**Kick-off memo: folding survey quadcopter**

Our inspection crews carry small sensors over roofs, embankments and fields, and hired aircraft seldom accept our instruments. We need our own research quadcopter drone, 650 mm between opposite motors, that folds for transport. We will build and maintain 20 a year.

- **Payload:** 0.8 kg. Our sensor boxes, 60 mm wide and 25 mm deep, strap under two 10 mm round bars at 60 mm centres. They take pack voltage, up to 3 A, through an XT30 plug. Keep 130 mm free beneath the box for grass and stones.
- **Flight:** 12 minutes of hover with full payload, on 80 % of the battery and no more than 430 W. Nominal supply is 21.6 V, to suit our chargers. For gusts, full thrust must reach 1.8 times the laden weight.
- **Mass:** at most 2.8 kg ready to fly, without payload.
- **Transport:** the folded aircraft, with propellers, battery and antennas fitted, goes into a case measuring 1,150 x 350 x 280 mm inside. One person folds it with one hand tool and takes nothing off.
- **Strength:** each rotor's support takes three times its laden hover thrust. The empty aircraft may be carried by any one arm. It survives a 3 g laden landing, shared by both sides: level, nose up, or sliding sideways with a friction of 0.6.
- **Equipment we already use:** autopilot, 82 x 50 x 16 mm; computer, 85 x 56 mm, with M2.5 holes at 58 x 49 mm; satellite receiver with compass, a 56 mm disc. The compass wants 100 mm from the battery and the power electronics.
- **Environment:** outdoors in dry weather, landing on dusty or damp ground.

This is a mid-priced working tool: cost matters, but after dependable flying. We have a general small-batch workshop with machining, sheet work, welding, printing and electronics assembly, and regular suppliers for composites, mouldings, castings, finishing and catalogue parts.

# The design

## What the aircraft has to lift and survive

I budget 2.5 kg empty and 3.3 kg laden.

- Hover: 3.3 × 9.81 / 4 = 8.1 N per rotor. Proof thrust is three times that, rounded up to 24.5 N.
- Carried by one arm: 2.5 × 9.81 = 24.5 N sideways at a motor.
- Landing: 3 × 32.4 / 2 = 49 N per side, with 29 N of side drag when sliding.

## Choices that set the layout

| Question | Chosen | What loses, and why |
|---|---|---|
| Fitting the case | Arms fold 45° to the two sides; legs swing out beneath them | Rigid arms: the motors alone are 505 mm wide. Arms folded fore and aft: the folded legs still spread 512 mm |
| Rotor | 381 mm (15 inch) | 330 mm: ideal hover power rises 15 %. 457 mm: neighbouring discs pass at 2 mm, not 79 mm |
| Battery | Six lithium-ion cells, 108 Wh, 450 g | Lithium-polymer at 150 Wh/kg weighs 720 g: 2.77 kg empty and 13 % more hover power |
| Holding an open arm | Lock screw, with a clip to seat the tube | A clip alone: its snap would have to hold 193 N whenever someone carries the aircraft by an arm, and wear weakens it |
| Tubes | Aluminium | Carbon saves about 65 g over four arms, but can split at the cross holes; the mass limit allows aluminium |

Folded arms lie parallel, 48 mm apart, so the 45 mm motors pass with 3 mm between them. The blades line up with the arms.

## Rotors: power and torque

Ideal hover power per rotor is 8.1^1.5 / √(2 × 1.225 × 0.114) = 44 W, or 174 W for four. Meeting 430 W therefore needs 40 % overall efficiency. When the sensor draws its full 3 A (65 W), and the electronics about 9 W, the rotors are left with 356 W and need 49 %.

At 60 % rotor efficiency and about 3,600 rpm, shaft torque is 73 W / 377 rad/s = 0.19 N m. At 1.8 times the thrust it is 0.35 N m. A 380 rpm/V motor gives 0.025 N m/A, so 0.40 N m at its rated 16 A. It drives the propeller directly; a reducer would add mass for torque we do not need. Spinner nuts come in both hands, so each tightens as it runs.

## Arms: a hinge that is stiff when open

Two 1.9 mm hub plates stand 20 mm apart. Each arm turns on a 6 mm post between them, 34 mm from the centre. The arm is a 16 x 1 mm tube. Proof thrust acts about 250 mm beyond the clip: 6.1 N m / 166 mm³ = 37 MPa, against a yield of about 240 MPa.

The clip, 37 mm from the hinge, passes 24.5 × 291 / 37 = 193 N to the plates. Rotor torque presses each arm into its clip.

Carrying the aircraft by an arm puts 24.5 × 0.291 = 7.1 N m on the fold. At the screw holes in the tube's root, 24.5 × 268 / 123 gives at most 53 MPa. An M4 lock screw 19.8 mm from the hinge takes 359 N. Its tip stands 6.1 mm deep in the nylon knuckle, which gives 15 MPa of bearing pressure. Nine turns free it, and it stays in its clinch nut.

Two disc springs in each knuckle take up play and add friction, an estimated 0.45 N m. A folded leg needs 0.11 N m.

## Legs that fold under the arms

The legs splay 15° to skids 218 mm apart. A sliding landing gives 49 × 48 + 29 × 190 = 7.9 N m about the leg hinge, so 245 N on its lock screw, 32 mm away. A stop post takes inward loads.

Nose up, the ground pushes near one end of a skid. The 10 x 1 mm tube sees 49 × 119 / 58 = 100 MPa at the edge of its tee.

## Stack, battery and wiring

The battery could hang under the hub, but the sensor needs that space. It lies between the two upper decks instead, slides in from the rear and is held by one strap. Below it are the computer, the speed controllers and the power board. The autopilot sits on foam at the top, and the compass on a 108 mm mast, which stands on a tongue of the battery deck ahead of the pack. Beside the pack, a mast of that length would keep the compass only 95 mm from it, and 5 mm more would leave 1 mm in the case.

Phase wires run inside the arm tube and rise through a nylon duct in the knuckle. The duct swings in an arc slot of the upper plate, so the wires never touch its edge. They end in plugs at the controllers.

All motors at peak draw 4 × 20 A; with the electronics that is about 85 A. The pack gives 70 A continuously and 100 A for 10 s. Its XT90 plug, behind the stack, is the isolator. An arming button guards against an accidental start.

## How twenty a year are made

| Pieces | Material | Process and what it asks |
|---|---|---|
| Hub plates, motor plates, leg cheeks | aluminium 6061-T6, 1.9 mm | Laser-cut: flat, with every hole in the profile |
| Arm and leg tubes, skids, rails | aluminium 6061-T6 | Sawn; cross holes where needed, drilled in a jig or V-block |
| Knuckles, clips, fold stops, tees | PA12 | Powder-printed: no mould for 40 to 80 pieces, and curved ducts are possible |
| Motor clamps, leg brackets, rail hangers | aluminium 6061-T6 | Milled from bar: one profile, with any threads cut from one face |
| Pivot pins, mast foot, mast cap | aluminium 6061-T6 | Turned |
| Mast | aluminium 6061-T6 | Sawn rod, two flats milled in one setting |
| Four decks | phenolic laminate, 2 mm | Routed: rounded inner corners |
| Pads and dampers | foam | Cut from self-adhesive sheet |
| Wire bushes | silicone | Cut from tube |
| Power and arming boards | FR4 | Etched and populated |

Motors, propellers, controllers, battery, radios, plugs, spacers, straps, rubber rings, springs and screws are bought.

## Building and servicing

1. Build each arm on the bench: clip and knuckle on the tube, wires through, motor clamped on, plug soldered last.
2. Lower the arms onto their posts, add the springs, and hang the rails.
3. Close the hub, then bolt on the finished legs and fit the lock screws.
4. Add the power board and the decks from the bottom up, then autopilot, mast and battery.
5. Check the motors' directions, and only then fit the propellers.

The battery changes without tools. A whole arm comes out only after the stack and upper plate are lifted: the price of hinges held between two plates.

## Check against the memo

| Target | Verdict |
|---|---|
| 650 mm between opposite motors | Met: 2 × 325 mm |
| Payload 0.8 kg on 10 mm bars at 60 mm | Met for boxes up to 130 mm long, which fit between the hangers (the memo gives no length, so the crews must confirm theirs); at 3 g a rail sees 24 × 142 / 4 / 58 = 15 MPa |
| Payload supply, 3 A | Met; XT30 behind a 5 A fuse |
| 130 mm under the sensor | Met: 161 mm |
| 12 minutes at 430 W | To be tested. 0.8 × 108 / 430 gives 12 minutes with no margin; at 33 % efficiency it is 527 W and 10 minutes. With a sensor drawing 3 A, the rotors may take only 356 W: if they measure higher, a more efficient propeller and motor must be chosen before release |
| 21.6 V | Met: six cells in series at 3.6 V |
| Thrust 1.8 times weight | To be tested; estimate 2.1 |
| 2.8 kg empty | Estimate 2.5 kg, to be weighed |
| Case 1,150 x 350 x 280 mm | Met: 1,011 x 292 x 274 mm |
| One tool, nothing removed | Met: one 2.5 mm key, six screws |
| Proof thrust, carrying, 3 g landing | To be tested: the tubes stay below half their yield stress, but the nylon joints need proof loads |
| Own autopilot, computer and receiver | Met: the top deck takes the 82 x 50 mm case, the computer deck has M2.5 clearance holes at 58 x 49 mm, and the mast carries the 56 mm disc |
| Compass 100 mm from battery and power electronics | Met: the nearest edge of the receiver's board is 98 mm above the battery and 31 mm ahead of it, so √(98² + 31²) = 103 mm away. The nearest power electronics, the speed controllers, are about 160 mm away. Satellite reception is to be tested, as the telemetry whip ends about 62 mm from the near edge of that board |
| Dry weather, damp ground | To be tested in dust. The boards stand over 200 mm up, but the blackened steel screws at the skids get oil against rust, at assembly and after damp landings, and the open stack must not fly in rain |
| Mid-priced | Not costed: bought parts and shop hours at 20 a year must be priced before release |

The weakest part of the structure is the short arm root. The tube itself bends about 1.5 mm at proof thrust, but with play and root flexing I expect the tip to rise 5 to 7 mm, and about 2 mm in hover. That needs measuring before the autopilot is tuned.

design.py (build123d, millimetres) builds the pieces and their assembly, and ends with product, the parts list, where each made piece names the folder of its shop programs. Its other words: bodies: what moves as one, the first standing still; joins: how the copies of a body hold; joints: a tree, each at 0 in the pose drawn; after: joints that move first; holds_by: the pair that keeps a setting, or hand, or load; lifted: off the floor for this move; stops: copies that meet at the end of a range; cables: drawn only; order: each copy with the way it comes from, and how far; show: about six seconds of the product at work; comes_out: pulls right out; bends: pressed aside as the other moves; in_place: wound, tied or threaded where it sits; yearly: how many are made in a year; spec: the ratings, loads, sizes and flows of such a product; drives: what moves each axis; tools: tool points with their payload; balances: it walks, flies, swims or balances. Part 1 of 3:

FILE: design.py
"""Research quadcopter on a 650 mm folding frame. Skids along y, arms on the diagonals."""

from math import cos, radians, sin, sqrt, tan, atan2, degrees, pi

from build123d import *


UP = (Align.CENTER, Align.CENTER, Align.MIN)
DOWN = (Align.CENTER, Align.CENTER, Align.MAX)
SIDES = (1, -1)


def corners(x, y):
    """Four places, mirrored about both axes, in the order of the arms."""
    return [(x, -y), (x, y), (-x, y), (-x, -y)]


def polar(radius, angle, centre=(0, 0)):
    return centre[0] + radius * cos(radians(angle)), centre[1] + radius * sin(radians(angle))


# Holes and threads
M3_CLEAR, M25_CLEAR, ST29_PILOT = 3.4, 2.7, 2.3
PITCH = {2.5: 0.45, 3: 0.5, 4: 0.7, 6: 1}
NUT_AF = 5.5
DRILL_POINT = 0.3  # height of a 118 degree point, over the diameter
INSERT_D, INSERT_L = 4, 4  # heat-set insert M3
KEY_D, KEY_L, KEY_HOLE = 2, 4, 2.1  # spring pin ISO 8752, which clocks the motor mounts and the mast

# Stock
PLATE = 1.9
DECK = 2
TUBE_D, ROD_D, TUBE_WALL = 16, 10, 1

# Hub
ARM_Z, HUB_GAP = 215, 20
LOWER_TOP, UPPER_UNDER = ARM_Z - HUB_GAP / 2, ARM_Z + HUB_GAP / 2
HUB_UNDER, HUB_TOP = LOWER_TOP - PLATE, UPPER_UNDER + PLATE
HUB_QUARTER = [(15, 76), (18, 80), (43, 80), (44, 65), (67, 42), (77, 12)]
HUB_OPENING = 38
SPACER_D = 6
SPACERS = corners(10, 71) + [(0, 27), (0, -27)]
POST_THREAD, POST_DRILL = 5.5, 7

# Arms. Each folds toward the side of the hub, and its rotor's torque presses it into its clip.
MOTOR_R, PIVOT_R = 325, 34
ARM_ANGLES, FOLD_SENSE, ARM_FOLD = (-45, 45, 135, 225), (1, -1, 1, -1), 45
MOTOR_AT = MOTOR_R - PIVOT_R
WIRE_SLOT_R, WIRE_SLOT_W, WIRE_BORE, WIRE_BEND = 11.7, 9.2, 6.4, 8
CHIMNEY_D, CHIMNEY_TOP = 8.4, HUB_GAP / 2 + PLATE + 1.5  # carries the phase wires through the upper plate
BUSH_D, BUSH_WALL, BUSH_L, BUSH_PROUD = 14.5, 2, 8, 1  # silicone, 0.5 over the tube's bore

# Hinge, shared by arms and legs. The pivot pin is a post between two plates, and both its screws seat.
# Two disc springs in the knuckle press with 235 N: they take up the play, and their 0.45 N m of drag holds a folded arm or leg (0.11 N m).
PIN_D, PIN_HOLE = 6, 6.2
SPRING_OD, SPRING_ID, SPRING_T, SPRING_FREE, SPRING_TRAVEL = 12.5, 6.2, 0.5, 0.85, 0.2  # DIN 2093 B
SPRING_FITTED = SPRING_FREE - SPRING_TRAVEL
SPRING_SEAT = HUB_GAP / 2 - 2 * SPRING_FITTED

# Lock screws, which carry the loads. Each tip stands in a hole of its knuckle; backed out for folding, the screw stays in its clinch nut.
# The aircraft carried by one arm, or a 3 g landing on one skid with side drag, puts under 400 N on a screw.
LOCK_D, LOCK_L, LOCK_HOLE, LOCK_DEPTH = 4, 10, 4.3, 7.5
LOCK_FREE, LOCK_OUT = 9 * 360, 15 * 360  # degrees until the knuckle is free, and until the screw is off its thread
CLINCH_D, CLINCH_H, CLINCH_HOLE, CLINCH_SHANK = 7.9, 2, 5.4, 0.9  # self-clinching nut M4
ARM_LOCK, LOCK_BOSS_D = (15, -13), 9  # on the side that the arm folds to

# Knuckles and clips; x runs along the tube from the pivot
KNUCKLE_W, KNUCKLE_T, KNUCKLE_NOSE, KNUCKLE_SHOULDER, KNUCKLE_END = 20, 19.7, 8, 12, 30.4
ARM_START, CLOCK_AT, CLOCK_HOLE, CLOCK_BOSS_D = 16, 23, 3.1, 8.4
CLOCK_SEAT = TUBE_D / 2 - TUBE_WALL + 6  # an M3 x 6 ends flush with the tube's bore
PINCH_AT, PINCH_EAR, PINCH_SEAT, PINCH_SLIT, PINCH_ACCESS = (22, 12.5), 5, 4.5, 1.2, 6.5
CLIP_AT, CLIP_W, CLIP_WALL, CLIP_SLIT, SADDLE_PLAY = 37, 12, 1.6, 0.6, 0.2
JAW_WALL, JAW_MOUTH, JAW_ROOT, JAW_TIP, JAW_PRESS = 1.4, 15, 6.2, 3.2, 0.2
CLIP_HOLES, CLIP_BOSS_D, CLIP_BACK, CLIP_SHELL = (12.3, 19.3), 6, 16.5, 1.2
COLLAR_D, COLLAR_L, COLLAR_GAP = HUB_GAP + 2 * PLATE, 3.8, 0.4  # outside the hub's rim
PARK_SCREW_X, PARK_SCREW_Y, PARK_OUTER_X, SLEEVE_BORE = 46, 4, 68, 3.2
PARK_WING, PARK_WING_H, PARK_TONGUE_H = (55, 62), 14, 3
PARK_PEG, PARK_PEG_D, PARK_PEG_L = (58.5, 9), 3, 1.5

# Motor mount
CLAMP_PITCH, CLAMP_T, CLAMP_W, CLAMP_SCREW_Y = 46, 6, 28, 11
CLAMP_TOP, CLAMP_SHOULDER, CLAMP_BELLY, CLAMP_GAP, CLAMP_BLEND = 9, 6.5, 10.5, 0.6, 5
ARM_LENGTH = MOTOR_AT + (CLAMP_PITCH + CLAMP_T) / 2 - ARM_START
ARM_KEY_AT = MOTOR_AT - CLAMP_PITCH / 2  # under the inner clamp
MOTOR_PLATE_TAIL, MOTOR_SEAT_D = 77, 40
MOTOR_BOLTS = [polar(12.5, a) for a in (45, 135, 225, 315)]  # M3 on a 25 mm circle
MOTOR_Z = CLAMP_TOP + PLATE

# Motor, from its mounting face
BELL_D, BASE_H, CAN_FROM, CAN_TO, CONE_TO, PROP_SEAT = 45, 4.5, 5, 23, 34.5, 37.5
STATOR_D, STACK_FROM, STACK_H, SLOTS, POLES = 38, 9, 12, 18, 24
BEARING_TUBE_D, BEARING_TUBE_H, BEARINGS_AT = 13, 25, (2, 21)
PROP_BOSS_D, PROP_BOSS_AF, STUD_LENGTH = 8, 6.6, 8
MOTOR_LEAD_H = 2.4  # the phase wires leave the base in one row, clear of the turning can

# Propeller, 15 x 5.5 inch: radius, chord and thickness of each section
PROP_PITCH, PROP_HUB_D, PROP_HUB_H = 140, 18, 7
BLADE = [(6, 11, 5), (16, 14, 4.6), (30, 25, 3.8), (50, 34, 3.2), (75, 35, 2.8), (105, 31, 2.3), (135, 25, 1.8), (165, 18, 1.3), (183, 12, 1), (190.5, 6, 0.8)]
PROP_ANGLES = (4, 20, 2, 41)
SPINNER_FLANGE_D, SPINNER_FLANGE_H, SPINNER_D, SPINNER_TIP_D, SPINNER_H, SPINNER_ROUND = 14, 1.5, 12, 6, 21, 2
SPINNER_THREAD, SPINNER_DRILL, TOMMY_Z, TOMMY_D = 10, 12, 16.5, 2.5

# Landing gear
TRACK, SKID_Z, SPLAY, LEG_REACH, LEG_FOLD = 218, 9, 15, 187, 70
LEG_PIVOT = (TRACK / 2 - LEG_REACH * sin(radians(SPLAY)), SKID_Z + LEG_REACH * cos(radians(SPLAY)))
TEE_FLOOR, TEE_H, TEE_D, TEE_BOSS_D, TEE_BOSS_L, TEE_BOLT = 8, 31, 20, 15, 30, 26
LEG_START, LEG_SOCKET_END, LEG_SOCKET_D, LEG_BOLT_AT, SOCKET_PLAY = 11, 37, 19, 17, 0.2
LEG_LOCK, LEG_STOP, LUG_FROM = (30, 11.5), (32, 19), 24  # down the leg and inboard of it
BOLT_RELIEF = (9.5, 4, 4.4)  # a groove in the leg knuckle's outer flank, from the pivot down the leg
LEG_LENGTH = LEG_REACH - LEG_START - TEE_FLOOR
SKID_LENGTH = 284
CAP_RING_D, CAP_RING_L, CAP_END_D, CAP_L, CAP_DEPTH, CAP_BORE = 2 * SKID_Z, 10, 14, 17, 13, 9.6
BRACKET_X, BRACKET_KNEE, BRACKET_FOOT, BRACKET_CORNER = (41, 51.5, 73), 186, (45, 177.5), 5
BRACKET_ROOF = LEG_PIVOT[1] + KNUCKLE_W / 2 * sin(radians(SPLAY + LEG_FOLD)) - KNUCKLE_SHOULDER * cos(radians(SPLAY + LEG_FOLD))
BRACKET_BOLTS = [(46, 190), (47.5, 182)]
BRACKET_THREAD, BRACKET_DRILL = 7.5, 9.5
CHEEK = [(41, HUB_UNDER), (41, BRACKET_KNEE), (52.5, 167.5), (45, 157), (56, 150.5), (68, 150.5), (69.5, 168), (74, 185), (74, HUB_UNDER)]
CHEEK_LOBE_D, CHEEK_ROUND = 13, 4  # the lobe lies round the leg's stop
CHEEK_WINDOW = [(56.5, 184), (61, 162), (65, 184)]

# Payload rails, 10 mm at 60 mm centres
RAIL_X, RAIL_LENGTH, RAIL_DROP, RAIL_CHAMFER = 30, 280, 10.5, 0.3
RAIL_Z = HUB_UNDER - RAIL_DROP
HANGER_Y, HANGER_T, HANGER_W, HANGER_BORE, HANGER_SCREW = 71, 6, 23, 14, 8.5
HANGER_THREAD, HANGER_DRILL, RING_BORE = 5, 6, 9.7
SLING_W, SLING_Y, SLING_SAG = 25, 27, 21  # the two payload straps; the front one hangs slack
SLING_TAIL = (60, 6)  # its free end, to the left of the rails and below them

# Equipment stack
STACK_X, SHORT_Y, TALL_Y = 22.5, 62, 71
FRONT_POST, REAR_POST = (23.5, -48), (41.5, 55)  # the pack slides in between the rear pair
SHORT_L, TALL_L, UPPER_L, POST_L = 25, 35, 20, 30
CONTROLLER_DECK_Z = HUB_TOP + SHORT_L
COMPUTER_DECK_Z = HUB_TOP + TALL_L
BATTERY_DECK_Z = COMPUTER_DECK_Z + DECK + UPPER_L
TOP_DECK_Z = BATTERY_DECK_Z + DECK + POST_L
NARROW_DECK = (56, 152)
TOP_DECK_HALF = [(29, -60), (38, -44), (38, 42), (46.5, 50), (46.5, 60), (38, 68), (38, 78), (30, 85)]
LOOM_X, LOOM_Y, LOOM_TOP_Y = -15, -57, -53  # the slots by which the looms climb the stack

# Power board and speed controllers
BOARD_T, BOARD_POST_L = 1.6, 10
POWER_BOARD_Z = HUB_TOP + BOARD_POST_L
POWER_QUARTER = [(38, 57), (38, 37), (24, 37), (21, 30)]
POWER_POSTS = corners(16, 44)
XT60_AT, XT60_PITCH, XT60_SIZE, XT60_H = corners(33, 47), 7.2, (8.2, 15.8), 12  # XT60 standard
XT90_Y, XT90_PITCH, XT90_SIZE, XT90_BACK, XT90_MOUTH, XT90_PLUG_L = 52, 10.9, (21, 10.4), 2.5, 24.6, 20  # XT90PW-M standard
XT90_PIN_HOLE, XT90_TAB_AT, XT90_TAB_SLOT, POWER_TONGUE = 3.8, (9.45, 9.4), (1.4, 0.6), (13, 66)  # its legs and anchor tabs
XT30_SIZE, XT30_CONTACTS, XT30_L, XT30_PIN_HOLE = (5.2, 10.2), (-2.5, 2.5), 9, 1.8  # XT30 standard
MR30_SIZE, MR30_CONTACTS, MR30_L, MR30_PLUG_L = (5.2, 12.4), (-3.5, 0, 3.5), 13, 8  # MR30 standard
BULLET_D, BULLET_L = 2, 5
POWER_PIN_HOLE, POWER_POST_HOLE, BOARD_CORNER = 4.5, 3.2, 2
THROTTLE_AT, LOOM_PLUG, REGULATOR_PLUG, COMPUTER_PLUG, PAYLOAD_LEAD = (20, 8), (-8, -52), (3, -56), (-15, 17), (-8, 0)
CONTROLLER_SIZE, CONTROLLER_AT, CONTROLLER_ROUND = (25, 52, 11), (54, 27.5), (4.5, 3.5)  # in yellow shrink sleeves, end to end under the deck
CONTROLLER_Z = CONTROLLER_DECK_Z - CONTROLLER_SIZE[2] / 2
CONTROLLER_TIE_Y, TIE_SLOT = 33.5, 3
MOTOR_PLUG_AT = (41, 22.5, CONTROLLER_Z)  # the socket's mouth

# Battery, computer and radios
BATTERY, BATTERY_ROUND = (74, 129, 23), (9, 2)  # six 21700 cells side by side
BATTERY_NOSE = FRONT_POST[1] + SPACER_D / 2 + 0.5
BATTERY_PAD, PAD_SQUEEZE, BATTERY_PAD_Y = (40, 30, 4), 0.5, (-20, 48)
BATTERY_Z = BATTERY_DECK_Z + DECK + BATTERY_PAD[2] - PAD_SQUEEZE
BATTERY_TAIL, BATTERY_MIDDLE = BATTERY_NOSE + BATTERY[1], BATTERY_Z + BATTERY[2] / 2
BALANCE_PLUG, BALANCE_Y = (7.5, 19.8, 4.5), 68  # JST XH, seven ways
STRAP_W, STRAP_T, STRAP_Y, STRAP_SLOT, STRAP_LAP = 20, 1.2, 17, 3, 22
BOARD_SPACER_D, BOARD_SPACER_L = 6, 3
COMPUTER_SIZE, COMPUTER_AT, COMPUTER_T = (85, 56), (2, -8), 1.4  # Raspberry Pi B format, its sockets to the right
COMPUTER_HOLES = [(x, y) for x in (19, -39) for y in (24.5, -24.5)]  # 58 x 49
HEADER_AT, HEADER_PITCH, HEADER_BASE, HEADER_PLUG_H = (-10, 24.5), 2.54, 2.5, 9
COMPUTER_Z = COMPUTER_DECK_Z + DECK + BOARD_SPACER_L
HEADER_PLUG_AT = (COMPUTER_AT[0] + HEADER_AT[0] - 7.5 * HEADER_PITCH, COMPUTER_AT[1] + HEADER_AT[1], COMPUTER_Z + COMPUTER_T + HEADER_BASE)  # pins 1 to 10
RADIO_AT, RADIO_SIZE = (8, -55), (40, 22, 13)
RECEIVER_AT, RECEIVER_SIZE = (-4, 58), (36, 16, 10)
WHIP_AT, WHIP_D, WHIP_L, SMA_D = (39, -64), 7, 100, 6.35  # SMA, 1/4-36 thread
REGULATOR_AT, REGULATOR_SIZE = (5, -49), (14, 34, 16)
PAYLOAD_SOCKET_AT, PAYLOAD_SOCKET_SIZE, TIE_W, TIE_T = (0, 65), (10.2, 12, 5.2), 2.5, 1  # XT30 standard
ARMING_AT, ARMING_SIZE, ARMING_HOLES = (58, 33), (32, 30), [(-12.5, 11.5), (12.5, -11.5)]
ARMING_PLUG = (-9, -10)

# Autopilot
CASE_SIZE, CASE_WAIST, CASE_CORNER, CASE_WALL, CASE_SEAM, CASE_ROUND = (50, 82, 16), 3, 7, 1.5, 4, 3
CASE_POSTS, CASE_BOARD_Z = corners(18, 34), 7
CASE_SOCKETS, SOCKET_SIZE = [(x, y) for y in (-24, -8, 8, 24) for x in (-8, 8)], (11, 4.5)
CASE_USB_Y, USB_SIZE, USB_OPENING = 16, (5, 7.5, 2.6), (11, 6)  # micro USB, in the left flank
DAMPER_SIZE, DAMPERS = (15, 15, 3), corners(14, 29)
CASE_Z = TOP_DECK_Z + DECK + DAMPER_SIZE[2]

# Satellite antenna on its mast
MAST_AT, MAST_D, MAST_BORE, MAST_L = (0, -98), 4, 4.1, 108  # ahead of the pack, which keeps the compass 100 mm from it
FOOT_THREAD, FOOT_DRILL, FOOT_KEY_X = 5, 6.5, 6
MAST_FLAT, MAST_FLAT_L = 0.5, 4  # for the set screws. With the foot's key and the disc's pegs they keep the compass on the aircraft's axis
FOOT_H, FOOT_D, FOOT_FLANGE_D, FOOT_FLANGE_H, FOOT_SOCKET, FOOT_SCREW_Z = 30, 10, 18, 3, 20, 25
MAST_CAP_H, MAST_CAP_FLANGE_D, MAST_CAP_FLANGE_H, MAST_CAP_SCREW_Z, PAD_T = 8, 22, 1.5, 3.2, 1
MAST_Z = BATTERY_DECK_Z + DECK + FOOT_H - FOOT_SOCKET
MAST_SCREWS = (FOOT_SCREW_Z - FOOT_H + FOOT_SOCKET, MAST_L - MAST_CAP_H + MAST_CAP_SCREW_Z)  # up the mast
DISC_Z = MAST_Z + MAST_L + PAD_T
DISC_D, DISC_SEAM, DISC_H, DISC_FLAT_D, DISC_WALL = 56, 6, 16, 42, 1.5
DISC_PEGS, DISC_PEG_D, DISC_PEG_HOLE = [polar(8, a) for a in (0, 135)], 2.5, 2.7  # uneven, so that it fits one way
DISC_POSTS, DISC_BOARD_Z = [polar(17, a) for a in (60, 180, 300)], 5.4


# Frames of the limbs

def arm_frame(angle):
    """At an arm's pivot, x along the tube."""
    return Pos(0, 0, ARM_Z) * Rot(0, 0, angle) * Pos(PIVOT_R, 0, 0)


def back_frame(angle, sense):
    """The same, with y on the side that the arm does not fold to."""
    return arm_frame(angle) * Rot(180 if sense > 0 else 0, 0, 0)


def side_frame(side):
    return Rot(0, 0, 0 if side > 0 else 180)


def leg_frame(side):
    """At a leg's pivot, x down the tube, y inboard, z along the pivot."""
    down = (sin(radians(SPLAY)), 0, -cos(radians(SPLAY)))
    return side_frame(side) * Plane((LEG_PIVOT[0], 0, LEG_PIVOT[1]), down, (0, 1, 0)).location


def point(frame, x=0, y=0, z=0):
    return tuple((frame * Pos(x, y, z)).position)


ARMS = [arm_frame(a) for a in ARM_ANGLES]
BACKS = [back_frame(a, s) for a, s in zip(ARM_ANGLES, FOLD_SENSE)]
MOTORS = [arm * Pos(MOTOR_AT, 0, MOTOR_Z) for arm in ARMS]
ROTORS = [motor * Rot(0, 0, p - a) for motor, p, a in zip(MOTORS, PROP_ANGLES, ARM_ANGLES)]
LEGS = [leg_frame(side) for side in SIDES]
PIVOTS = [point(arm)[:2] for arm in ARMS]
PINCHES = [arm * Pos(PINCH_AT[0], -sense * PINCH_AT[1]) * Rot(180, 0, 0) for arm, sense in zip(ARMS, FOLD_SENSE)]  # z toward the screw's head
CLOCKS = [back * Pos(CLOCK_AT, -CLOCK_SEAT) * Rot(90, 0, 0) for back in BACKS]
ARM_LOCKS = [point(back, *ARM_LOCK)[:2] for back in BACKS]
LOCKS = ([Pos(x, y, HUB_UNDER) * Rot(180, 0, 0) for x, y in ARM_LOCKS]
         + [Pos(point(leg, *LEG_LOCK)) * Rot(-90, 0, 0) * Pos(0, 0, HUB_GAP / 2 + PLATE) for leg in LEGS])  # z toward the head: below the hub, behind the legs
CLIP_SCREWS = [point(back, CLIP_AT, y)[:2] for back in BACKS for y in CLIP_HOLES]
PARK_SCREWS = [(side * x, y) for side in SIDES for x, y in ((PARK_SCREW_X, PARK_SCREW_Y), (PARK_SCREW_X, -PARK_SCREW_Y), (PARK_OUTER_X, 0))]
PARK_PEGS = corners(*PARK_PEG)
HANGERS = corners(RAIL_X, HANGER_Y)
HANGER_SCREWS = [(x + s * HANGER_SCREW, y) for x, y in HANGERS for s in SIDES]
SHORTS, TALLS = corners(STACK_X, SHORT_Y), corners(STACK_X, TALL_Y)
POSTS = [(s * x, y) for x, y in (FRONT_POST, REAR_POST) for s in SIDES]
COMPUTER_SCREWS = [(COMPUTER_AT[0] + x, COMPUTER_AT[1] + y) for x, y in COMPUTER_HOLES]
ARMING_SCREWS = [(ARMING_AT[0] + x, ARMING_AT[1] + y) for x, y in ARMING_HOLES]


# Features that many pieces share

def mirrored(quarter):
    """A whole outline from the corners of one quarter."""
    half = quarter + [(x, -y) for x, y in reversed(quarter)]
    return half + [(-x, y) for x, y in reversed(half)]


def rounded_polygon(points, radius):
    with BuildSketch(mode=Mode.PRIVATE) as sketch:
        with BuildLine():
            Polyline(*points, close=True)
        make_face()
        fillet(sketch.vertices(), radius)
    face = sketch.sketch.face()
    return face if face.normal_at().Z > 0 else -face


def holes(places, d):
    """Round holes in the sketch that is being drawn."""
    with Locations(*places):
        Circle(d / 2, mode=Mode.SUBTRACT)


def drilled(d, depth):
    """A blind hole with the drill's point, down from the current places."""
    Cylinder(d / 2, depth, align=DOWN, mode=Mode.SUBTRACT)
    with Locations((0, 0, -depth)):
        Cone(0, d / 2, DRILL_POINT * d, align=DOWN, mode=Mode.SUBTRACT)


def tapped(d, thread, depth):
    drilled(d - PITCH[d], depth)
    Cylinder(d / 2, thread, align=DOWN, mode=Mode.SUBTRACT)


def hexagon(across_flats, z=0):
    with BuildSketch(Plane.XY.offset(z), mode=Mode.PRIVATE) as sketch:
        RegularPolygon(across_flats / 2, 6, major_radius=False)
    return sketch.sketch


def half_section(points):
    """The section of a turned piece, from (radius, height) corners."""
    with BuildSketch(Plane.XZ, mode=Mode.PRIVATE) as sketch:
        with BuildLine():
            Polyline(*points, close=True)
        make_face()
    return sketch.sketch


# Hub

def hub_outline():
    """What both hub plates have: the outline, and the holes of spacers, pivots and clips."""
    with BuildSketch(mode=Mode.PRIVATE) as sketch:
        add(rounded_polygon(mirrored(HUB_QUARTER), 3))
        holes(SPACERS + PIVOTS + CLIP_SCREWS + PARK_SCREWS, M3_CLEAR)
    return sketch.sketch


def make_lower_hub_plate():
    with BuildPart() as plate:
        with BuildSketch():
            add(hub_outline())
            holes(HANGER_SCREWS, M3_CLEAR)
            holes(PARK_PEGS, PARK_PEG_D + 0.3)
            holes(ARM_LOCKS, CLINCH_HOLE)
            holes([point(arm * Rot(0, 0, sense * ARM_FOLD), PINCH_AT[0], -sense * PINCH_AT[1])[:2] for arm, sense in zip(ARMS, FOLD_SENSE)],
                  PINCH_ACCESS)  # a key reaches the pinch screw of a folded arm
            with Locations(*[(PAYLOAD_SOCKET_AT[0] + s * (PAYLOAD_SOCKET_SIZE[0] / 2 + 0.9), PAYLOAD_SOCKET_AT[1]) for s in SIDES]):
                SlotOverall(TIE_W + 3, 2, rotation=90, mode=Mode.SUBTRACT)  # for the socket's tie
        extrude(amount=PLATE)
    return plate.part


def make_upper_hub_plate():
    with BuildPart() as plate:
        with BuildSketch():
            add(hub_outline())
            holes(SHORTS + TALLS + POWER_POSTS, M3_CLEAR)
            Circle(HUB_OPENING / 2, mode=Mode.SUBTRACT)
            with Locations((0, 50), (0, -50)):
                RectangleRounded(20, 28, 5, mode=Mode.SUBTRACT)  # ways for the regulator's leads
            for pivot, angle, sense in zip(PIVOTS, ARM_ANGLES, FOLD_SENSE):  # the knuckles' chimneys swing in these slots
                SlotArc(Edge.make_three_point_arc(*(polar(WIRE_SLOT_R, angle + sense * ARM_FOLD * f, pivot) for f in (0, 0.5, 1))), WIRE_SLOT_W, mode=Mode.SUBTRACT)
        extrude(amount=PLATE)
    return plate.part


def make_pivot_pin():
    with BuildPart() as pin:
        Cylinder(PIN_D / 2, HUB_GAP, align=UP)
        chamfer(pin.edges().filter_by(GeomType.CIRCLE), 0.3)
        with Locations(Pos(0, 0, HUB_GAP), Rot(180, 0, 0)):
            tapped(3, POST_THREAD, POST_DRILL)
    return pin.part


def knuckle_head(end):
    """What the knuckles of arms and legs share: the nose round the pivot pin, and the pocket of the disc springs."""
    with BuildPart(mode=Mode.PRIVATE) as head:
        with BuildSketch(Plane.XY.offset(-HUB_GAP / 2)):
            Circle(KNUCKLE_NOSE)
            Polygon((0, -KNUCKLE_NOSE), (KNUCKLE_SHOULDER, -KNUCKLE_W / 2), (end, -KNUCKLE_W / 2),
                    (end, KNUCKLE_W / 2), (KNUCKLE_SHOULDER, KNUCKLE_W / 2), (0, KNUCKLE_NOSE), align=None)
            Circle(KNUCKLE_END, mode=Mode.INTERSECT)  # swings past the clips
            Circle(PIN_HOLE / 2, mode=Mode.SUBTRACT)
        extrude(amount=KNUCKLE_T)
        with Locations((0, 0, SPRING_SEAT)):
            Cylinder(SPRING_OD / 2 + 0.2, HUB_GAP, align=UP, mode=Mode.SUBTRACT)
        with Locations((0, 0, -HUB_GAP / 2)):
            Cone(PIN_HOLE / 2 + 0.6, PIN_HOLE / 2, 0.6, align=UP, mode=Mode.SUBTRACT)  # lead-in
    return head.part


def tube_socket(d, start, end):
    """A blind bore along x, with a lead-in."""
    with Locations(Plane.YZ.offset(start)):
        Cylinder(d / 2, end, align=UP, mode=Mode.SUBTRACT)
    with Locations(Plane.YZ.offset(end)):
        Cone(d / 2, d / 2 + 0.6, 1.2, align=DOWN, mode=Mode.SUBTRACT)


def lock_hole(depth):
    """Takes a lock screw's tip, down from the current places."""
    Cylinder(LOCK_HOLE / 2, depth, align=DOWN, mode=Mode.SUBTRACT)
    Cone(LOCK_HOLE / 2, LOCK_HOLE / 2 + 0.5, 0.5, align=DOWN, mode=Mode.SUBTRACT)  # lead-in


def make_knuckle():
    """Holds an arm's root, and folds toward -y. A screw in the tube's wall clocks and keeps it, and the pinch takes up the play.

    The phase wires leave by a nylon elbow that covers the tube's end, and rise through the plate in a chimney.
    """
    ear_x, ear_y = PINCH_AT
    elbow_z = WIRE_BEND - 1
    with BuildPart() as knuckle:
        add(knuckle_head(KNUCKLE_END + 1))
        with BuildSketch(Plane.XY.offset(-HUB_GAP / 2)):
            SlotCenterPoint((ear_x, ear_y / 2), PINCH_AT, 2 * PINCH_EAR)
        extrude(amount=KNUCKLE_T)
        with BuildSketch(Plane.XY.offset(-HUB_GAP / 2)):
            SlotCenterPoint((ARM_LOCK[0], -KNUCKLE_W / 2), ARM_LOCK, LOCK_BOSS_D)
        extrude(amount=LOCK_DEPTH + 1.5)
        with Locations((CLOCK_AT, 0, 0)):
            Cylinder(CLOCK_BOSS_D / 2, CLOCK_SEAT, rotation=(90, 0, 0), align=UP)
        with Locations((WIRE_SLOT_R, 0, elbow_z)):
            Cylinder(CHIMNEY_D / 2, CHIMNEY_TOP - elbow_z, align=UP)
            Cylinder(WIRE_BORE / 2, CHIMNEY_TOP, align=UP, mode=Mode.SUBTRACT)
        fillet(knuckle.edges().group_by(Axis.Z)[-1], 0.4)
        with BuildSketch(Plane.XY.offset(elbow_z)):
            with Locations((WIRE_SLOT_R, 0)):
                Circle(WIRE_BORE / 2)
        revolve(axis=Axis((WIRE_SLOT_R + WIRE_BEND, 0, elbow_z), (0, -1, 0)), revolution_arc=90, mode=Mode.SUBTRACT)
        tube_socket(TUBE_D, ARM_START, KNUCKLE_END)
        with Locations(Plane.YZ.offset(ARM_START)):
            Cylinder(TUBE_D / 2 - 3, 2, align=DOWN, mode=Mode.SUBTRACT)  # blunts the elbow's lip
        with Locations((WIRE_SLOT_R, 0, 0)):  # the slit runs back past the socket's floor, which lets the ears close
            Box(KNUCKLE_END, KNUCKLE_W, PINCH_SLIT, align=(Align.MIN, Align.MIN, Align.CENTER), mode=Mode.SUBTRACT)
        with Locations(PINCH_AT):
            Cylinder(M3_CLEAR / 2, HUB_GAP, mode=Mode.SUBTRACT)
        for s in SIDES:
            extrude(Pos(ear_x, ear_y) * hexagon(NUT_AF + 0.3, s * PINCH_SEAT), s * HUB_GAP, mode=Mode.SUBTRACT)  # takes the nut or the head
        with Locations(Pos(CLOCK_AT, -CLOCK_SEAT) * Rot(90, 0, 0)):
            Cylinder(INSERT_D / 2, CLOCK_SEAT, align=DOWN, mode=Mode.SUBTRACT)
        with Locations(Pos(*ARM_LOCK, -HUB_GAP / 2) * Rot(180, 0, 0)):
            lock_hole(LOCK_DEPTH)
    return knuckle.part


def make_mirrored_knuckle():
    with BuildPart() as knuckle:
        add(make_knuckle())
        mirror(about=Plane.XZ, mode=Mode.REPLACE)
    return knuckle.part


def make_tube_clip():
    """The collar at an arm's root, its mouth toward -y. Two springy jaws seat the tube between two saddles, which pass its load to the plates."""
    bore, outer, back = TUBE_D / 2, TUBE_D / 2 + JAW_WALL, TUBE_D / 2 + CLIP_WALL
    seat, rim, lip = bore + SADDLE_PLAY / 2, CLIP_W / 2, -4
    with BuildPart() as clip:
        with BuildSketch(Plane.YZ.offset(rim - CLIP_WALL), Plane.YZ.offset(-rim)):
            with Locations((back, 0)):
                Rectangle(back - lip, HUB_GAP, align=(Align.MAX, Align.CENTER))
        extrude(amount=CLIP_WALL)
        with BuildSketch(Plane.YZ.offset(rim)):
            Circle(HUB_GAP / 2 - 0.2)
        extrude(amount=COLLAR_GAP)
        with BuildSketch(Plane.YZ.offset(rim + COLLAR_GAP)):
            Circle(COLLAR_D / 2)
        extrude(amount=COLLAR_L - COLLAR_GAP)
        chamfer(clip.edges().group_by(Axis.X)[-1], 0.8)
        with BuildSketch(Plane.YZ):
            with Locations((-seat, 0)):
                SlotCenterToCenter(2 * seat, 2 * seat)
            with Locations((lip, 0)):
                Rectangle(COLLAR_D, 2 * COLLAR_D, align=(Align.MAX, Align.CENTER))
            Polygon((lip + 2, seat), (lip, seat + 0.6), (lip, -seat - 0.6), (lip + 2, -seat), align=None)  # lead-in
        extrude(amount=CLIP_W, both=True, mode=Mode.SUBTRACT)
        with BuildSketch(Plane.YZ):  # the jaws
            Circle(outer)
            with Locations((-JAW_TIP, 0)):
                Rectangle(TUBE_D, HUB_GAP, align=(Align.MAX, Align.CENTER), mode=Mode.SUBTRACT)
            Rectangle(TUBE_D, JAW_MOUTH, align=(Align.MAX, Align.CENTER), mode=Mode.SUBTRACT)
            with Locations((JAW_ROOT, 0)):
                Rectangle(back - JAW_ROOT, 2 * sqrt(outer ** 2 - JAW_ROOT ** 2), align=(Align.MIN, Align.CENTER))
            with Locations((JAW_PRESS, 0)):
                Circle(bore - JAW_PRESS, mode=Mode.SUBTRACT)  # they press the tube back into the saddles
        extrude(amount=rim - CLIP_WALL - CLIP_SLIT, both=True)
        with BuildSketch():  # the back, a shell round the screws' bosses
            with Locations((0, bore + 0.2)):
                Rectangle(CLIP_W, CLIP_BACK - bore - 0.2, align=(Align.CENTER, Align.MIN))
            with Locations((0, CLIP_BACK)):
                Circle(rim)
            with Locations((0, back)):
                Rectangle(CLIP_W - 2 * CLIP_SHELL, CLIP_BACK - back, align=(Align.CENTER, Align.MIN), mode=Mode.SUBTRACT)
            with Locations((0, CLIP_BACK)):
                Circle(rim - CLIP_SHELL, mode=Mode.SUBTRACT)
            with Locations(*[(0, y) for y in CLIP_HOLES]):
                Circle(CLIP_BOSS_D / 2)
            holes([(0, y) for y in CLIP_HOLES], ST29_PILOT)
        extrude(amount=HUB_GAP / 2, both=True)
    return clip.part


def make_fold_stop():
    """Stops both folded arms of one side. Two pegs place it, and it guides the three sleeves of the leg bracket's bolts."""
    boss, (wing_from, wing_to), tube_flank = SPACER_D / 2 + CLIP_WALL, PARK_WING, PIVOTS[1][1] - TUBE_D / 2
    with BuildPart() as stop:
        with BuildSketch(Plane.XY.offset(-HUB_GAP / 2)):
            with Locations(((PARK_SCREW_X - boss + wing_to) / 2, 0)):
                RectangleRounded(wing_to - PARK_SCREW_X + boss, 2 * (PARK_SCREW_Y + boss), boss)
            with Locations(((wing_from + wing_to) / 2, 0)):
                RectangleRounded(wing_to - wing_from, 2 * tube_flank, 1.5)
        extrude(amount=PARK_WING_H)
        fillet(stop.edges().group_by(Axis.Z)[-1], 1)
        with BuildSketch(Plane.XY.offset(-HUB_GAP / 2)):  # round the inner sleeves it stands between the plates
            SlotCenterPoint((PARK_SCREW_X, 0), (PARK_SCREW_X, PARK_SCREW_Y), 2 * boss)
        extrude(amount=HUB_GAP)
        with BuildSketch(Plane.XY.offset(-HUB_GAP / 2)):
            SlotCenterPoint((wing_to, 0), (PARK_OUTER_X, 0), 2 * boss)
        extrude(amount=PARK_TONGUE_H)
        with Locations(*PARK_SCREWS[:3]):
            Hole(SPACER_D / 2 + 0.1)
        with Locations(*[(x, y, -HUB_GAP / 2) for x, y in PARK_PEGS[:2]]):
            Cylinder(PARK_PEG_D / 2, PARK_PEG_L, align=DOWN)
        chamfer(stop.edges().group_by(Axis.Z)[0], 0.4)
    return stop.part


# Arms

def tube(d, length, cross_holes=(), cross_d=M3_CLEAR, key_hole=None):
    """Cross holes go through both walls along y, the key's hole through the wall at +x."""
    with BuildPart() as part:
        Cylinder(d / 2, length, align=UP)
        Cylinder(d / 2 - TUBE_WALL, length, align=UP, mode=Mode.SUBTRACT)
        for z in cross_holes:
            with Locations((0, 0, z)):
                Cylinder(cross_d / 2, 2 * d, rotation=(90, 0, 0), mode=Mode.SUBTRACT)
        if key_hole:
            with Locations((0, 0, key_hole)):
                Cylinder(KEY_HOLE / 2, d, rotation=(0, 90, 0), align=UP, mode=Mode.SUBTRACT)
    return part.part


def make_arm_tube():
    return tube(TUBE_D, ARM_LENGTH, [CLOCK_AT - ARM_START], CLOCK_HOLE, ARM_KEY_AT - ARM_START)


def make_wire_bush():
    """Keeps the phase wires off the tube's sawn edge."""
    with BuildPart() as bush:
        Cylinder(BUSH_D / 2, BUSH_L, align=UP)
        Hole(BUSH_D / 2 - BUSH_WALL)
    return bush.part


def make_upper_clamp():
    with BuildPart() as clamp:
        with BuildSketch(Plane.YZ) as profile:
            with Locations((0, CLAMP_GAP / 2)):
                Rectangle(CLAMP_W, CLAMP_TOP - CLAMP_GAP / 2, align=(Align.CENTER, Align.MIN))
            fillet(profile.vertices().group_by(Axis.Y)[-1], 0.6)
            Circle(TUBE_D / 2, mode=Mode.SUBTRACT)
        extrude(amount=CLAMP_T / 2, both=True)
        with Locations(*[(0, s * CLAMP_SCREW_Y) for s in SIDES]):
            Hole(M25_CLEAR / 2)
    return clamp.part


def make_lower_clamp():
    with BuildPart() as clamp:
        with BuildSketch(Plane.YZ) as profile:
            Rectangle(CLAMP_W, 2 * CLAMP_SHOULDER)
            Circle(CLAMP_BELLY)
            with Locations((0, -CLAMP_GAP / 2)):
                Rectangle(2 * CLAMP_W, CLAMP_W, align=(Align.CENTER, Align.MIN), mode=Mode.SUBTRACT)
            shoulder = [v for v in profile.vertices() if abs(v.Y + CLAMP_SHOULDER) < 0.01]
            fillet([v for v in shoulder if abs(v.X) < CLAMP_BELLY], CLAMP_BLEND)
            fillet([v for v in profile.vertices() if abs(v.Y + CLAMP_SHOULDER) < 0.01 and abs(v.X) > CLAMP_W / 2 - 0.01], 1)
            Circle(TUBE_D / 2, mode=Mode.SUBTRACT)
        extrude(amount=CLAMP_T / 2, both=True)
        with Locations(*[(0, s * CLAMP_SCREW_Y) for s in SIDES]):
            Hole(2.5 / 2)  # M2.5
        Cylinder(KEY_D / 2, CLAMP_BELLY + 1, align=DOWN, mode=Mode.SUBTRACT)
    return clamp.part


def make_motor_plate():
    end = (CLAMP_PITCH + CLAMP_T) / 2 + 0.5
    with BuildPart() as plate:
        with BuildSketch() as outline:
            Polygon((end, -15), (end, 15), (-end - 3, 15), (-end - 10, 11), (-MOTOR_PLATE_TAIL, 9), (-MOTOR_PLATE_TAIL, -9), (-end - 10, -11), (-end - 3, -15), align=None)
            Circle(MOTOR_SEAT_D / 2)
            fillet([v for v in outline.vertices() if abs(v.Y) > 1], 3)
            Circle(5, mode=Mode.SUBTRACT)  # clears the shaft's end
            holes(MOTOR_BOLTS, M3_CLEAR)
            holes(corners(CLAMP_PITCH / 2, CLAMP_SCREW_Y), M25_CLEAR)
            with Locations((-44, 0), (-64, 0)):
                SlotOverall(16, 9, mode=Mode.SUBTRACT)
        extrude(amount=PLATE)
    return plate.part


def make_spinner_nut():
    """Right-hand on the anticlockwise rotors (silver), left-hand on the clockwise ones (black), so that each tightens as it runs."""
    with BuildPart() as nut:
        with BuildSketch(Plane.XZ) as section:
            Polygon((0, 0), (SPINNER_FLANGE_D / 2, 0), (SPINNER_FLANGE_D / 2, SPINNER_FLANGE_H), (SPINNER_D / 2, SPINNER_FLANGE_H + 1),
                    (SPINNER_TIP_D / 2, SPINNER_H), (0, SPINNER_H), align=None)
            fillet(section.vertices().group_by(Axis.Y)[-1].sort_by(Axis.X)[-1], SPINNER_ROUND)
        revolve(axis=Axis.Z)
        with Locations(Rot(180, 0, 0)):
            tapped(6, SPINNER_THREAD, SPINNER_DRILL)
        with Locations((0, 0, TOMMY_Z)):
            Cylinder(TOMMY_D / 2, SPINNER_D, rotation=(0, 90, 0), mode=Mode.SUBTRACT)  # for a tommy bar
    return nut.part


# The motor

def make_motor_base():
    with BuildPart() as base:
        Cylinder(BELL_D / 2 - 1, BASE_H, align=UP)
        chamfer(base.edges().group_by(Axis.Z)[0], 1.5)
        Cylinder(BEARING_TUBE_D / 2, BEARING_TUBE_H, align=UP)
        Cylinder(BEARING_TUBE_D / 2 + 1, STACK_FROM, align=UP)
        with PolarLocations(13.5, 4):
            Cylinder(4.5, BASE_H, align=UP, mode=Mode.SUBTRACT)  # air inlets
        with Locations(*[Rot(0, 0, a + b) * Pos(BELL_D / 2, 0, 2.8) * Rot(0, 90, 0) for a in range(0, 360, 45) for b in (-7, 7)]):
            Cylinder(1.3, 16, mode=Mode.SUBTRACT)  # vents round the rim
        with Locations(*MOTOR_BOLTS):
            Cylinder(1.5, BASE_H, align=UP, mode=Mode.SUBTRACT)
        Cylinder(3.5, BEARING_TUBE_H, align=UP, mode=Mode.SUBTRACT)
        Cylinder(4.5, BEARINGS_AT[0] + 4, align=UP, mode=Mode.SUBTRACT)
        with Locations((0, 0, BEARINGS_AT[1])):
            Cylinder(4.5, 4, align=UP, mode=Mode.SUBTRACT)
    return base.part


def lamination():
    with BuildSketch(Plane.XY.offset(STACK_FROM), mode=Mode.PRIVATE) as sketch:
        Circle(STATOR_D / 2)
        Circle(STATOR_D / 2 - 1, mode=Mode.SUBTRACT)
        with PolarLocations(STATOR_D / 2, SLOTS, 180 / SLOTS):
            Rectangle(4, 1.4, mode=Mode.SUBTRACT)
        with PolarLocations(14, SLOTS):
            Rectangle(9, 1.6)
        Circle(10)
        Circle(BEARING_TUBE_D / 2, mode=Mode.SUBTRACT)
    return sketch.sketch


def make_motor_stator():
    with BuildPart() as core:
        extrude(lamination(), STACK_H, dir=(0, 0, 1))
    return core.part


def make_motor_winding():
    with BuildPart() as winding:
        with BuildSketch(*[Plane(Rot(0, 0, 360 * k / SLOTS) * Plane.YZ.offset(11.5).location) for k in range(SLOTS)]):
            with Locations((0, STACK_FROM + STACK_H / 2)):
                RectangleRounded(3.8, STACK_H + 4, 1.6)
                Rectangle(1.6, STACK_H, mode=Mode.SUBTRACT)
        extrude(amount=6.2)
        with Locations((0, 0, STACK_FROM - 1.4)):  # the coils' links and star point
            Cylinder(12.5, 1, align=UP)
            Cylinder(10.5, 1, align=UP, mode=Mode.SUBTRACT)
    return winding.part


def make_motor_bearing():
    with BuildPart() as bearing:  # 684ZZ, 4 x 9 x 4
        revolve(half_section([(2.02, 0), (2.8, 0), (2.8, 0.3), (3.7, 0.3), (3.7, 0), (4.5, 0), (4.5, 4), (3.7, 4), (3.7, 3.7), (2.8, 3.7), (2.8, 4), (2.02, 4)]), Axis.Z)
    return bearing.part


def make_motor_magnet_ring():
    with BuildPart() as ring:
        with BuildSketch(Plane.XY.offset(CAN_FROM)):
            Circle(BELL_D / 2)
            Circle(BELL_D / 2 - 1.3, mode=Mode.SUBTRACT)
        extrude(amount=CAN_TO - CAN_FROM)
        with Locations((0, 0, STACK_FROM)):
            with PolarLocations(STATOR_D / 2 + 1.4, POLES):
                Box(2.2, 4.2, STACK_H, align=UP)
    return ring.part


def make_motor_bell():
    rim, hub = BELL_D / 2, 8
    with BuildPart() as bell:
        revolve(half_section([(2, BEARING_TUBE_H + 0.05), (2.8, BEARING_TUBE_H + 0.05), (2.8, 26.5), (5, 26.5), (5, 31), (hub + 1, 31.5), (rim - 2.5, CAN_TO + 1), (rim - 2.5, CAN_TO),
                              (rim, CAN_TO), (rim, CAN_TO + 1.5), (hub + 2, CONE_TO), (hub, CONE_TO), (hub, PROP_SEAT), (0, PROP_SEAT), (0, CONE_TO), (2, CONE_TO)]), Axis.Z)
        with BuildSketch(Plane.XY.offset(CAN_TO + 1.5)):
            with PolarLocations(0, 6):
                add(rounded_polygon([(11, -2.6), (19.6, -7.6), (20.4, 0), (19.6, 7.6), (11, 2.6)], 1.5))  # windows between six spokes
        extrude(amount=CONE_TO, mode=Mode.SUBTRACT)
        with BuildSketch(Plane.XY.offset(PROP_SEAT)):
            Circle(PROP_BOSS_D / 2 - 0.02)
            Rectangle(PROP_BOSS_D, PROP_BOSS_AF - 0.04, mode=Mode.INTERSECT)  # flats that drive the propeller
        extrude(amount=PROP_HUB_H - 1)
        with Locations((0, 0, PROP_SEAT)):
            Cylinder(3, PROP_HUB_H + STUD_LENGTH, align=UP)  # M6
        chamfer(bell.edges().group_by(Axis.Z)[-1], 0.6)
    return bell.part


def make_motor_shaft():
    groove = BEARINGS_AT[0] - 0.7
    with BuildPart() as shaft:
        revolve(half_section([(0, 0.3), (2, 0.3), (2, groove), (1.6, groove), (1.6, groove + 0.65), (2, groove + 0.65), (2, CONE_TO), (0, CONE_TO)]), Axis.Z)
    return shaft.part


def make_motor_circlip():
    with BuildPart() as clip:  # DIN 6799 3.2
        with BuildSketch(Plane.XY.offset(BEARINGS_AT[0] - 0.7)):
            Circle(3.5)
            Circle(1.6, mode=Mode.SUBTRACT)
            Polygon((0, -1.3), (4, -1.7), (4, 1.7), (0, 1.3), align=None, mode=Mode.SUBTRACT)
        extrude(amount=0.6)
    return clip.part


def blade_section(radius, chord, thickness, hand):
    """A cambered section at its pitch angle, which eases off into the hub. hand: 1 turns anticlockwise."""
    pitch = min(degrees(atan2(PROP_PITCH, 2 * pi * radius)), radius - BLADE[0][0])
    camber = 0.035 * chord * min(1, radius / 50)
    stations = (0.02, 0.1, 0.3, 0.55, 0.8, 1)
    half = [max(thickness * 1.3 * sqrt(s) * (1 - s), 0.2) for s in stations]
    upper = [(s, camber * 4 * s * (1 - s) + h) for s, h in zip(stations, half)]
    lower = [(s, camber * 4 * s * (1 - s) - h) for s, h in zip(stations, half)]
    frame = Pos(radius, 0, PROP_HUB_H / 2) * Rot(hand * pitch, 0, 0)
    outline = [Vector(point(frame, 0, hand * chord * (0.42 - s), z)) for s, z in upper[::-1] + [(0, 0)] + lower]
    return Wire([Edge.make_spline(outline), Edge.make_line(outline[-1], outline[0])])


def make_propeller(hand):
    blade = Solid.make_loft([blade_section(*row, hand) for row in BLADE])
    with BuildPart() as propeller:
        Cylinder(PROP_HUB_D / 2, PROP_HUB_H, align=UP, rotation=(0, 0, 90))
        with PolarLocations(0, 2):
            add(blade)
        with BuildSketch():
            Circle(PROP_BOSS_D / 2)
            Rectangle(PROP_BOSS_D, PROP_BOSS_AF, mode=Mode.INTERSECT)
        extrude(amount=PROP_HUB_H, mode=Mode.SUBTRACT)
    return propeller.part


# Landing gear and rails

def make_leg_knuckle():
    """A slim sleeve round the leg's root. Its inboard half lies between the cheeks, meets the stop and takes the lock screw."""
    sleeve, lug = LEG_SOCKET_D / 2, LEG_STOP[1] - SPACER_D / 2
    with BuildPart() as knuckle:
        add(knuckle_head(KNUCKLE_SHOULDER + 0.5))
        with BuildSketch():
            Polygon((KNUCKLE_SHOULDER, 0), (LEG_SOCKET_END, 0), (LEG_SOCKET_END, sleeve), (KNUCKLE_SHOULDER, sleeve), align=None)
        revolve(axis=Axis.X)
        with BuildSketch(Plane.XY.offset(-HUB_GAP / 2)) as flank:
            Polygon((KNUCKLE_SHOULDER, 1), (LEG_SOCKET_END, 1), (LEG_SOCKET_END, lug), (LUG_FROM + 2, lug), (LUG_FROM - 2, KNUCKLE_W / 2), (KNUCKLE_SHOULDER, KNUCKLE_W / 2), align=None)
            fillet(flank.vertices().group_by(Axis.Y)[-1], 3)
        extrude(amount=KNUCKLE_T)
        with Locations((LEG_BOLT_AT, 0, 0)):
            Cylinder(3.5, KNUCKLE_W + 0.4, rotation=(90, 0, 0))  # seats for the bolt
            Cylinder(M3_CLEAR / 2, 2 * KNUCKLE_W, rotation=(90, 0, 0), mode=Mode.SUBTRACT)
        tube_socket(TUBE_D + SOCKET_PLAY, LEG_START, LEG_SOCKET_END)
        with Locations(Pos(*LEG_LOCK, KNUCKLE_T - HUB_GAP / 2), Pos(*LEG_LOCK, -HUB_GAP / 2) * Rot(180, 0, 0)):
            lock_hole(LOCK_DEPTH)
        with Locations((0, 1 - KNUCKLE_NOSE)):
            Box(*BOLT_RELIEF, align=(Align.MIN, Align.MAX, Align.CENTER), mode=Mode.SUBTRACT)  # clears the tip of the bracket's outer bolt as the leg folds
    return knuckle.part


def make_leg_bracket():
    """In the hub's coordinates, for the right side. Its roof stops the folded leg."""
    inner, wall, tip = BRACKET_X
    with BuildPart() as bracket:
        with BuildSketch(Plane.XZ) as profile:
            Polygon((inner, BRACKET_KNEE), BRACKET_FOOT, (wall, BRACKET_FOOT[1]), (wall, BRACKET_ROOF), (tip, BRACKET_ROOF), (tip, HUB_UNDER), (inner, HUB_UNDER), align=None)
            fillet(profile.vertices().sort_by_distance((wall, BRACKET_ROOF, 0))[0], BRACKET_CORNER)
            fillet(profile.vertices().group_by(Axis.Y)[0], 2)
            holes(BRACKET_BOLTS, M3_CLEAR)
        extrude(amount=HUB_GAP / 2, both=True)
        with Locations(*[(x, y, HUB_UNDER) for x, y in PARK_SCREWS[:3]]):
            tapped(3, BRACKET_THREAD, BRACKET_DRILL)
    return bracket.part


def make_leg_cheek():
    """Its x and y are the hub's x and z. Its top edge bears on the hub."""
    stop, lock = (point(LEGS[0], *place)[::2] for place in (LEG_STOP, LEG_LOCK))
    with BuildPart() as cheek:
        with BuildSketch() as outline:
            Polygon(*CHEEK, align=None)
            with Locations(stop):
                Circle(CHEEK_LOBE_D / 2)
            fillet([v for v in outline.vertices() if abs(v.Y - stop[1]) > 0.01], CHEEK_ROUND)
            add(rounded_polygon(CHEEK_WINDOW, 1), mode=Mode.SUBTRACT)
            holes(BRACKET_BOLTS + [LEG_PIVOT, stop], M3_CLEAR)
            holes([lock], CLINCH_HOLE)
        extrude(amount=PLATE)
    return cheek.part


def make_leg_tube():
    return tube(TUBE_D, LEG_LENGTH, [LEG_BOLT_AT - LEG_START, LEG_LENGTH + TEE_FLOOR - TEE_BOLT])


def make_skid():
    return tube(ROD_D, SKID_LENGTH, [SKID_LENGTH / 2])


def make_tee():
    """The leg along z, the skid along x, the bolts along y."""
    with BuildPart() as tee:
        revolve(half_section([(0, 0), (TEE_BOSS_D / 2 - 0.5, 0), (TEE_D / 2, TEE_FLOOR - 1), (TEE_D / 2, TEE_H - 0.6), (TEE_D / 2 - 0.6, TEE_H), (0, TEE_H)]), Axis.Z)
        with BuildSketch() as boss:
            Rectangle(TEE_BOSS_L, TEE_BOSS_D / 2, align=(Align.CENTER, Align.MIN))
            chamfer(boss.vertices().group_by(Axis.Y)[-1], 1)
        revolve(axis=Axis.X)
        with Locations((0, 0, 0), (0, 0, TEE_BOLT)):
            Cylinder(3.5, TEE_D + 0.4, rotation=(90, 0, 0))  # seats for the bolts
            Cylinder(M3_CLEAR / 2, 2 * TEE_D, rotation=(90, 0, 0), mode=Mode.SUBTRACT)
        Cylinder(ROD_D / 2 + 0.1, TEE_BOSS_L, rotation=(0, 90, 0), mode=Mode.SUBTRACT)
        with Locations((0, 0, TEE_FLOOR)):
            Cylinder(TUBE_D / 2 + 0.1, TEE_H, align=UP, mode=Mode.SUBTRACT)
        with Locations((0, 0, TEE_H)):
            Cone(TUBE_D / 2 + 0.1, TUBE_D / 2 + 0.6, 0.5, align=DOWN, mode=Mode.SUBTRACT)
    return tee.part


def make_skid_cap():
    """Open at z = 0, its bore 4% under the skid. The ring is widest at its middle, where the mould parts."""
    ring, end = CAP_RING_D / 2, CAP_END_D / 2
    with BuildPart() as cap:
        with BuildSketch(Plane.XZ):
            with BuildLine():
                Polyline((0, CAP_L), (0, CAP_DEPTH), (CAP_BORE / 2, CAP_DEPTH), (CAP_BORE / 2, 0.6), (CAP_BORE / 2 + 0.6, 0), (end, 0))
                ThreePointArc((end, 0), (ring, CAP_RING_L / 2), (end, CAP_RING_L))
                Line((end, CAP_RING_L), (end - 0.2, CAP_L - 2))
                RadiusArc((end - 0.2, CAP_L - 2), (end - 2.2, CAP_L), -2)
                Line((end - 2.2, CAP_L), (0, CAP_L))
            make_face()
        revolve(axis=Axis.Z)
    return cap.part

def make_rail_hanger():
    """The rail along y."""
    with BuildPart() as hanger:
        with BuildSketch(Plane.XZ) as profile:
            Circle(RAIL_DROP - 0.5)
            Polygon((HANGER_W / 2, RAIL_DROP), (-HANGER_W / 2, RAIL_DROP), (-HANGER_W / 2, 3), (-9.5, -3), (9.5, -3), (HANGER_W / 2, 3), align=None)
            fillet([v for v in profile.vertices() if abs(v.Y - 3) < 0.01], 6)
            Circle(HANGER_BORE / 2, mode=Mode.SUBTRACT)
        extrude(amount=HANGER_T / 2, both=True)
        with Locations(*[(s * HANGER_SCREW, 0, RAIL_DROP) for s in SIDES]):
            tapped(3, HANGER_THREAD, HANGER_DRILL)
    return hanger.part


def make_rail_grommet():
    bore, groove, lip, half = RING_BORE / 2, HANGER_BORE / 2, 8, HANGER_T / 2
    with BuildPart() as grommet:
        revolve(half_section([(bore, -half - 2), (lip - 1, -half - 2), (lip, -half - 1), (lip, -half), (groove, -half), (groove, half),
                              (lip, half), (lip, half + 1), (lip - 1, half + 2), (bore, half + 2)]), Axis.Z)
    return grommet.part


def make_payload_rail():
    with BuildPart() as rail:
        add(tube(ROD_D, RAIL_LENGTH))
        chamfer(rail.edges().filter_by(GeomType.CIRCLE), RAIL_CHAMFER)  # the ends lie open to the hand
    return rail.part


def payload_strap(sag):
    """Round both rails, with their axes at z = 0. Slack, its ends overlap on top; taut, its spare length is wound on round the right rail."""
    with BuildPart() as strap:
        with BuildSketch(Plane.XZ):
            if not sag:
                SlotCenterToCenter(2 * RAIL_X, ROD_D + 4 * STRAP_T)
                Rectangle(2 * RAIL_X, 2 * ROD_D, align=(Align.MAX, Align.CENTER), mode=Mode.SUBTRACT)
            for grow, mode in ((STRAP_T, Mode.ADD), (0, Mode.SUBTRACT)):
                with BuildSketch(mode=mode):
                    SlotCenterToCenter(2 * RAIL_X, ROD_D + 2 * grow)
                    if sag:
                        with BuildLine():
                            belly = EllipticalCenterArc((0, 0), RAIL_X + ROD_D / 2 + grow, sag + grow, 180, arc_size=180)
                            Line(belly @ 1, belly @ 0)
                        make_face()
            if sag:
                with Locations((0, ROD_D / 2 + STRAP_T)):
                    Rectangle(1.5 * RAIL_X, STRAP_T, align=(Align.CENTER, Align.MIN))
                with Locations((-SLING_TAIL[0], -SLING_TAIL[1])):
                    Rectangle(SLING_TAIL[0] - RAIL_X - ROD_D / 2 + STRAP_T / 2, STRAP_T, align=(Align.MIN, Align.CENTER))
        extrude(amount=SLING_W / 2, both=True)
    return strap.part


def make_front_payload_strap():
    return payload_strap(SLING_SAG)


def make_rear_payload_strap():
    return payload_strap(0)


# Decks

def loom_slot(x=LOOM_X):
    with Locations((x, LOOM_Y)):
        SlotOverall(16, 5, rotation=90, mode=Mode.SUBTRACT)


def make_controller_deck():
    side, end = CONTROLLER_AT[0] + CONTROLLER_SIZE[0] / 2, CONTROLLER_AT[1] + CONTROLLER_SIZE[1] / 2
    outline = mirrored([(42, SHORT_Y + 5), (47, end), (side, end)])
    lug = outline.index((42, -SHORT_Y - 5))
    outline[lug:lug + 1] = [(47, WHIP_AT[1] - 7), (32, WHIP_AT[1] - 7), (28, -SHORT_Y - 5)]  # carries the whip antenna
    with BuildPart() as deck:
        with BuildSketch():
            add(rounded_polygon(outline, 3))
            holes(SHORTS, M3_CLEAR)
            holes([WHIP_AT], SMA_D + 0.15)
            with Locations(*XT60_AT):
                RectangleRounded(XT60_SIZE[0] + 2.4, XT60_SIZE[1] + 2.4, 2, mode=Mode.SUBTRACT)
            with Locations(*corners(CONTROLLER_AT[0], 17)):
                RectangleRounded(12, 18, 4, mode=Mode.SUBTRACT)  # air to the speed controllers
            with Locations(*corners(side - CONTROLLER_SIZE[0] - TIE_SLOT / 2, CONTROLLER_TIE_Y)):
                SlotOverall(TIE_W + TIE_SLOT + 0.5, TIE_SLOT, rotation=90, mode=Mode.SUBTRACT)  # for their ties
            RectangleRounded(76, 60, 5, mode=Mode.SUBTRACT)  # air to the power board, and the way to the motor plugs
            loom_slot(-13)
        extrude(amount=DECK)
    return deck.part


def make_computer_deck():
    """Its wing carries the computer's card end."""
    x, y = NARROW_DECK[0] / 2, NARROW_DECK[1] / 2
    wing_x, wing_front = (v - 5 for v in COMPUTER_SCREWS[3])
    wing_rear = COMPUTER_SCREWS[2][1] + 5
    with BuildPart() as deck:
        with BuildSketch():
            add(rounded_polygon([(x, -y), (x, y), (-x, y), (-x, wing_rear), (wing_x, wing_rear), (wing_x, wing_front), (-x, wing_front), (-x, -y)], 4))
            holes(TALLS, M3_CLEAR)
            holes(COMPUTER_SCREWS, M25_CLEAR)
            with Locations((-6, COMPUTER_AT[1])):
                RectangleRounded(44, 38, 8, mode=Mode.SUBTRACT)  # air to the computer
            loom_slot(-19)
        extrude(amount=DECK)
    return deck.part


def make_battery_deck():
    """Its wings carry the arming board and the rear posts, and begin behind the computer's USB sockets. Its tongue carries the mast."""
    x, y = NARROW_DECK[0] / 2, NARROW_DECK[1] / 2
    front, rear = [(x, -y), (x, -0.5), (45, -0.5)], [(46, 62), (x, y)]
    right, left = front + [(76, 15), (76, 51)] + rear, front + [(52, 45)] + rear
    tongue = [(s * 14, MAST_AT[1] - 11) for s in (-1, 1)]
    with BuildPart() as deck:
        with BuildSketch():
            add(rounded_polygon(right + [(-u, v) for u, v in reversed(left)] + tongue, 4))
            holes(TALLS + POSTS + [MAST_AT], M3_CLEAR)
            holes(ARMING_SCREWS, M25_CLEAR)
            holes([(MAST_AT[0] + FOOT_KEY_X, MAST_AT[1])], KEY_HOLE)
            with Locations(*[(s * (BATTERY[0] + STRAP_T) / 2, STRAP_Y) for s in SIDES]):
                SlotOverall(STRAP_W + STRAP_SLOT + 0.5, STRAP_SLOT, rotation=90, mode=Mode.SUBTRACT)
            with Locations((0, sum(BATTERY_PAD_Y) / 2)):
                RectangleRounded(40, 28, 6, mode=Mode.SUBTRACT)
            loom_slot()
        extrude(amount=DECK)
    return deck.part


def make_top_deck():
    """Carries the autopilot, and covers the pack."""
    with BuildPart() as deck:
        with BuildSketch():
            add(rounded_polygon(TOP_DECK_HALF + [(-x, y) for x, y in reversed(TOP_DECK_HALF)], 3))
            holes(POSTS, M3_CLEAR)
            with Locations((0, LOOM_TOP_Y)):
                SlotOverall(32, 6, mode=Mode.SUBTRACT)  # way for the looms
            RectangleRounded(44, 34, 6, mode=Mode.SUBTRACT)
            with Locations((0, 70)):
                RectangleRounded(44, 16, 6, mode=Mode.SUBTRACT)
        extrude(amount=DECK)
    return deck.part


def make_battery_pad():
    """Two lift the pack off the screw heads, and keep it from sliding under its strap."""
    with BuildPart() as pad:
        extrude(rounded_polygon(corners(BATTERY_PAD[0] / 2, BATTERY_PAD[1] / 2), 2), BATTERY_PAD[2])
    return pad.part


def make_power_board():
    """Its tongue takes the anchor tabs of the battery's socket."""
    (x, y), edge = POWER_TONGUE, POWER_QUARTER[0][1]
    with BuildPart() as board:
        with BuildSketch():
            add(rounded_polygon(mirrored(POWER_QUARTER) + [(-x, edge), (-x, y), (x, y), (x, edge)], BOARD_CORNER))
            holes(POWER_POSTS, POWER_POST_HOLE)
            holes([(u, v + s * XT60_PITCH / 2) for u, v in XT60_AT for s in SIDES], POWER_PIN_HOLE)
            holes([(s * XT90_PITCH / 2, XT90_Y) for s in SIDES], XT90_PIN_HOLE)
            with Locations(*[(s * XT90_TAB_AT[0], XT90_Y + XT90_TAB_AT[1]) for s in SIDES]):
                SlotOverall(*XT90_TAB_SLOT, rotation=90, mode=Mode.SUBTRACT)
            holes([(PAYLOAD_LEAD[0], PAYLOAD_LEAD[1] + v) for v in XT30_CONTACTS], XT30_PIN_HOLE)
        extrude(amount=BOARD_T)
    return board.part
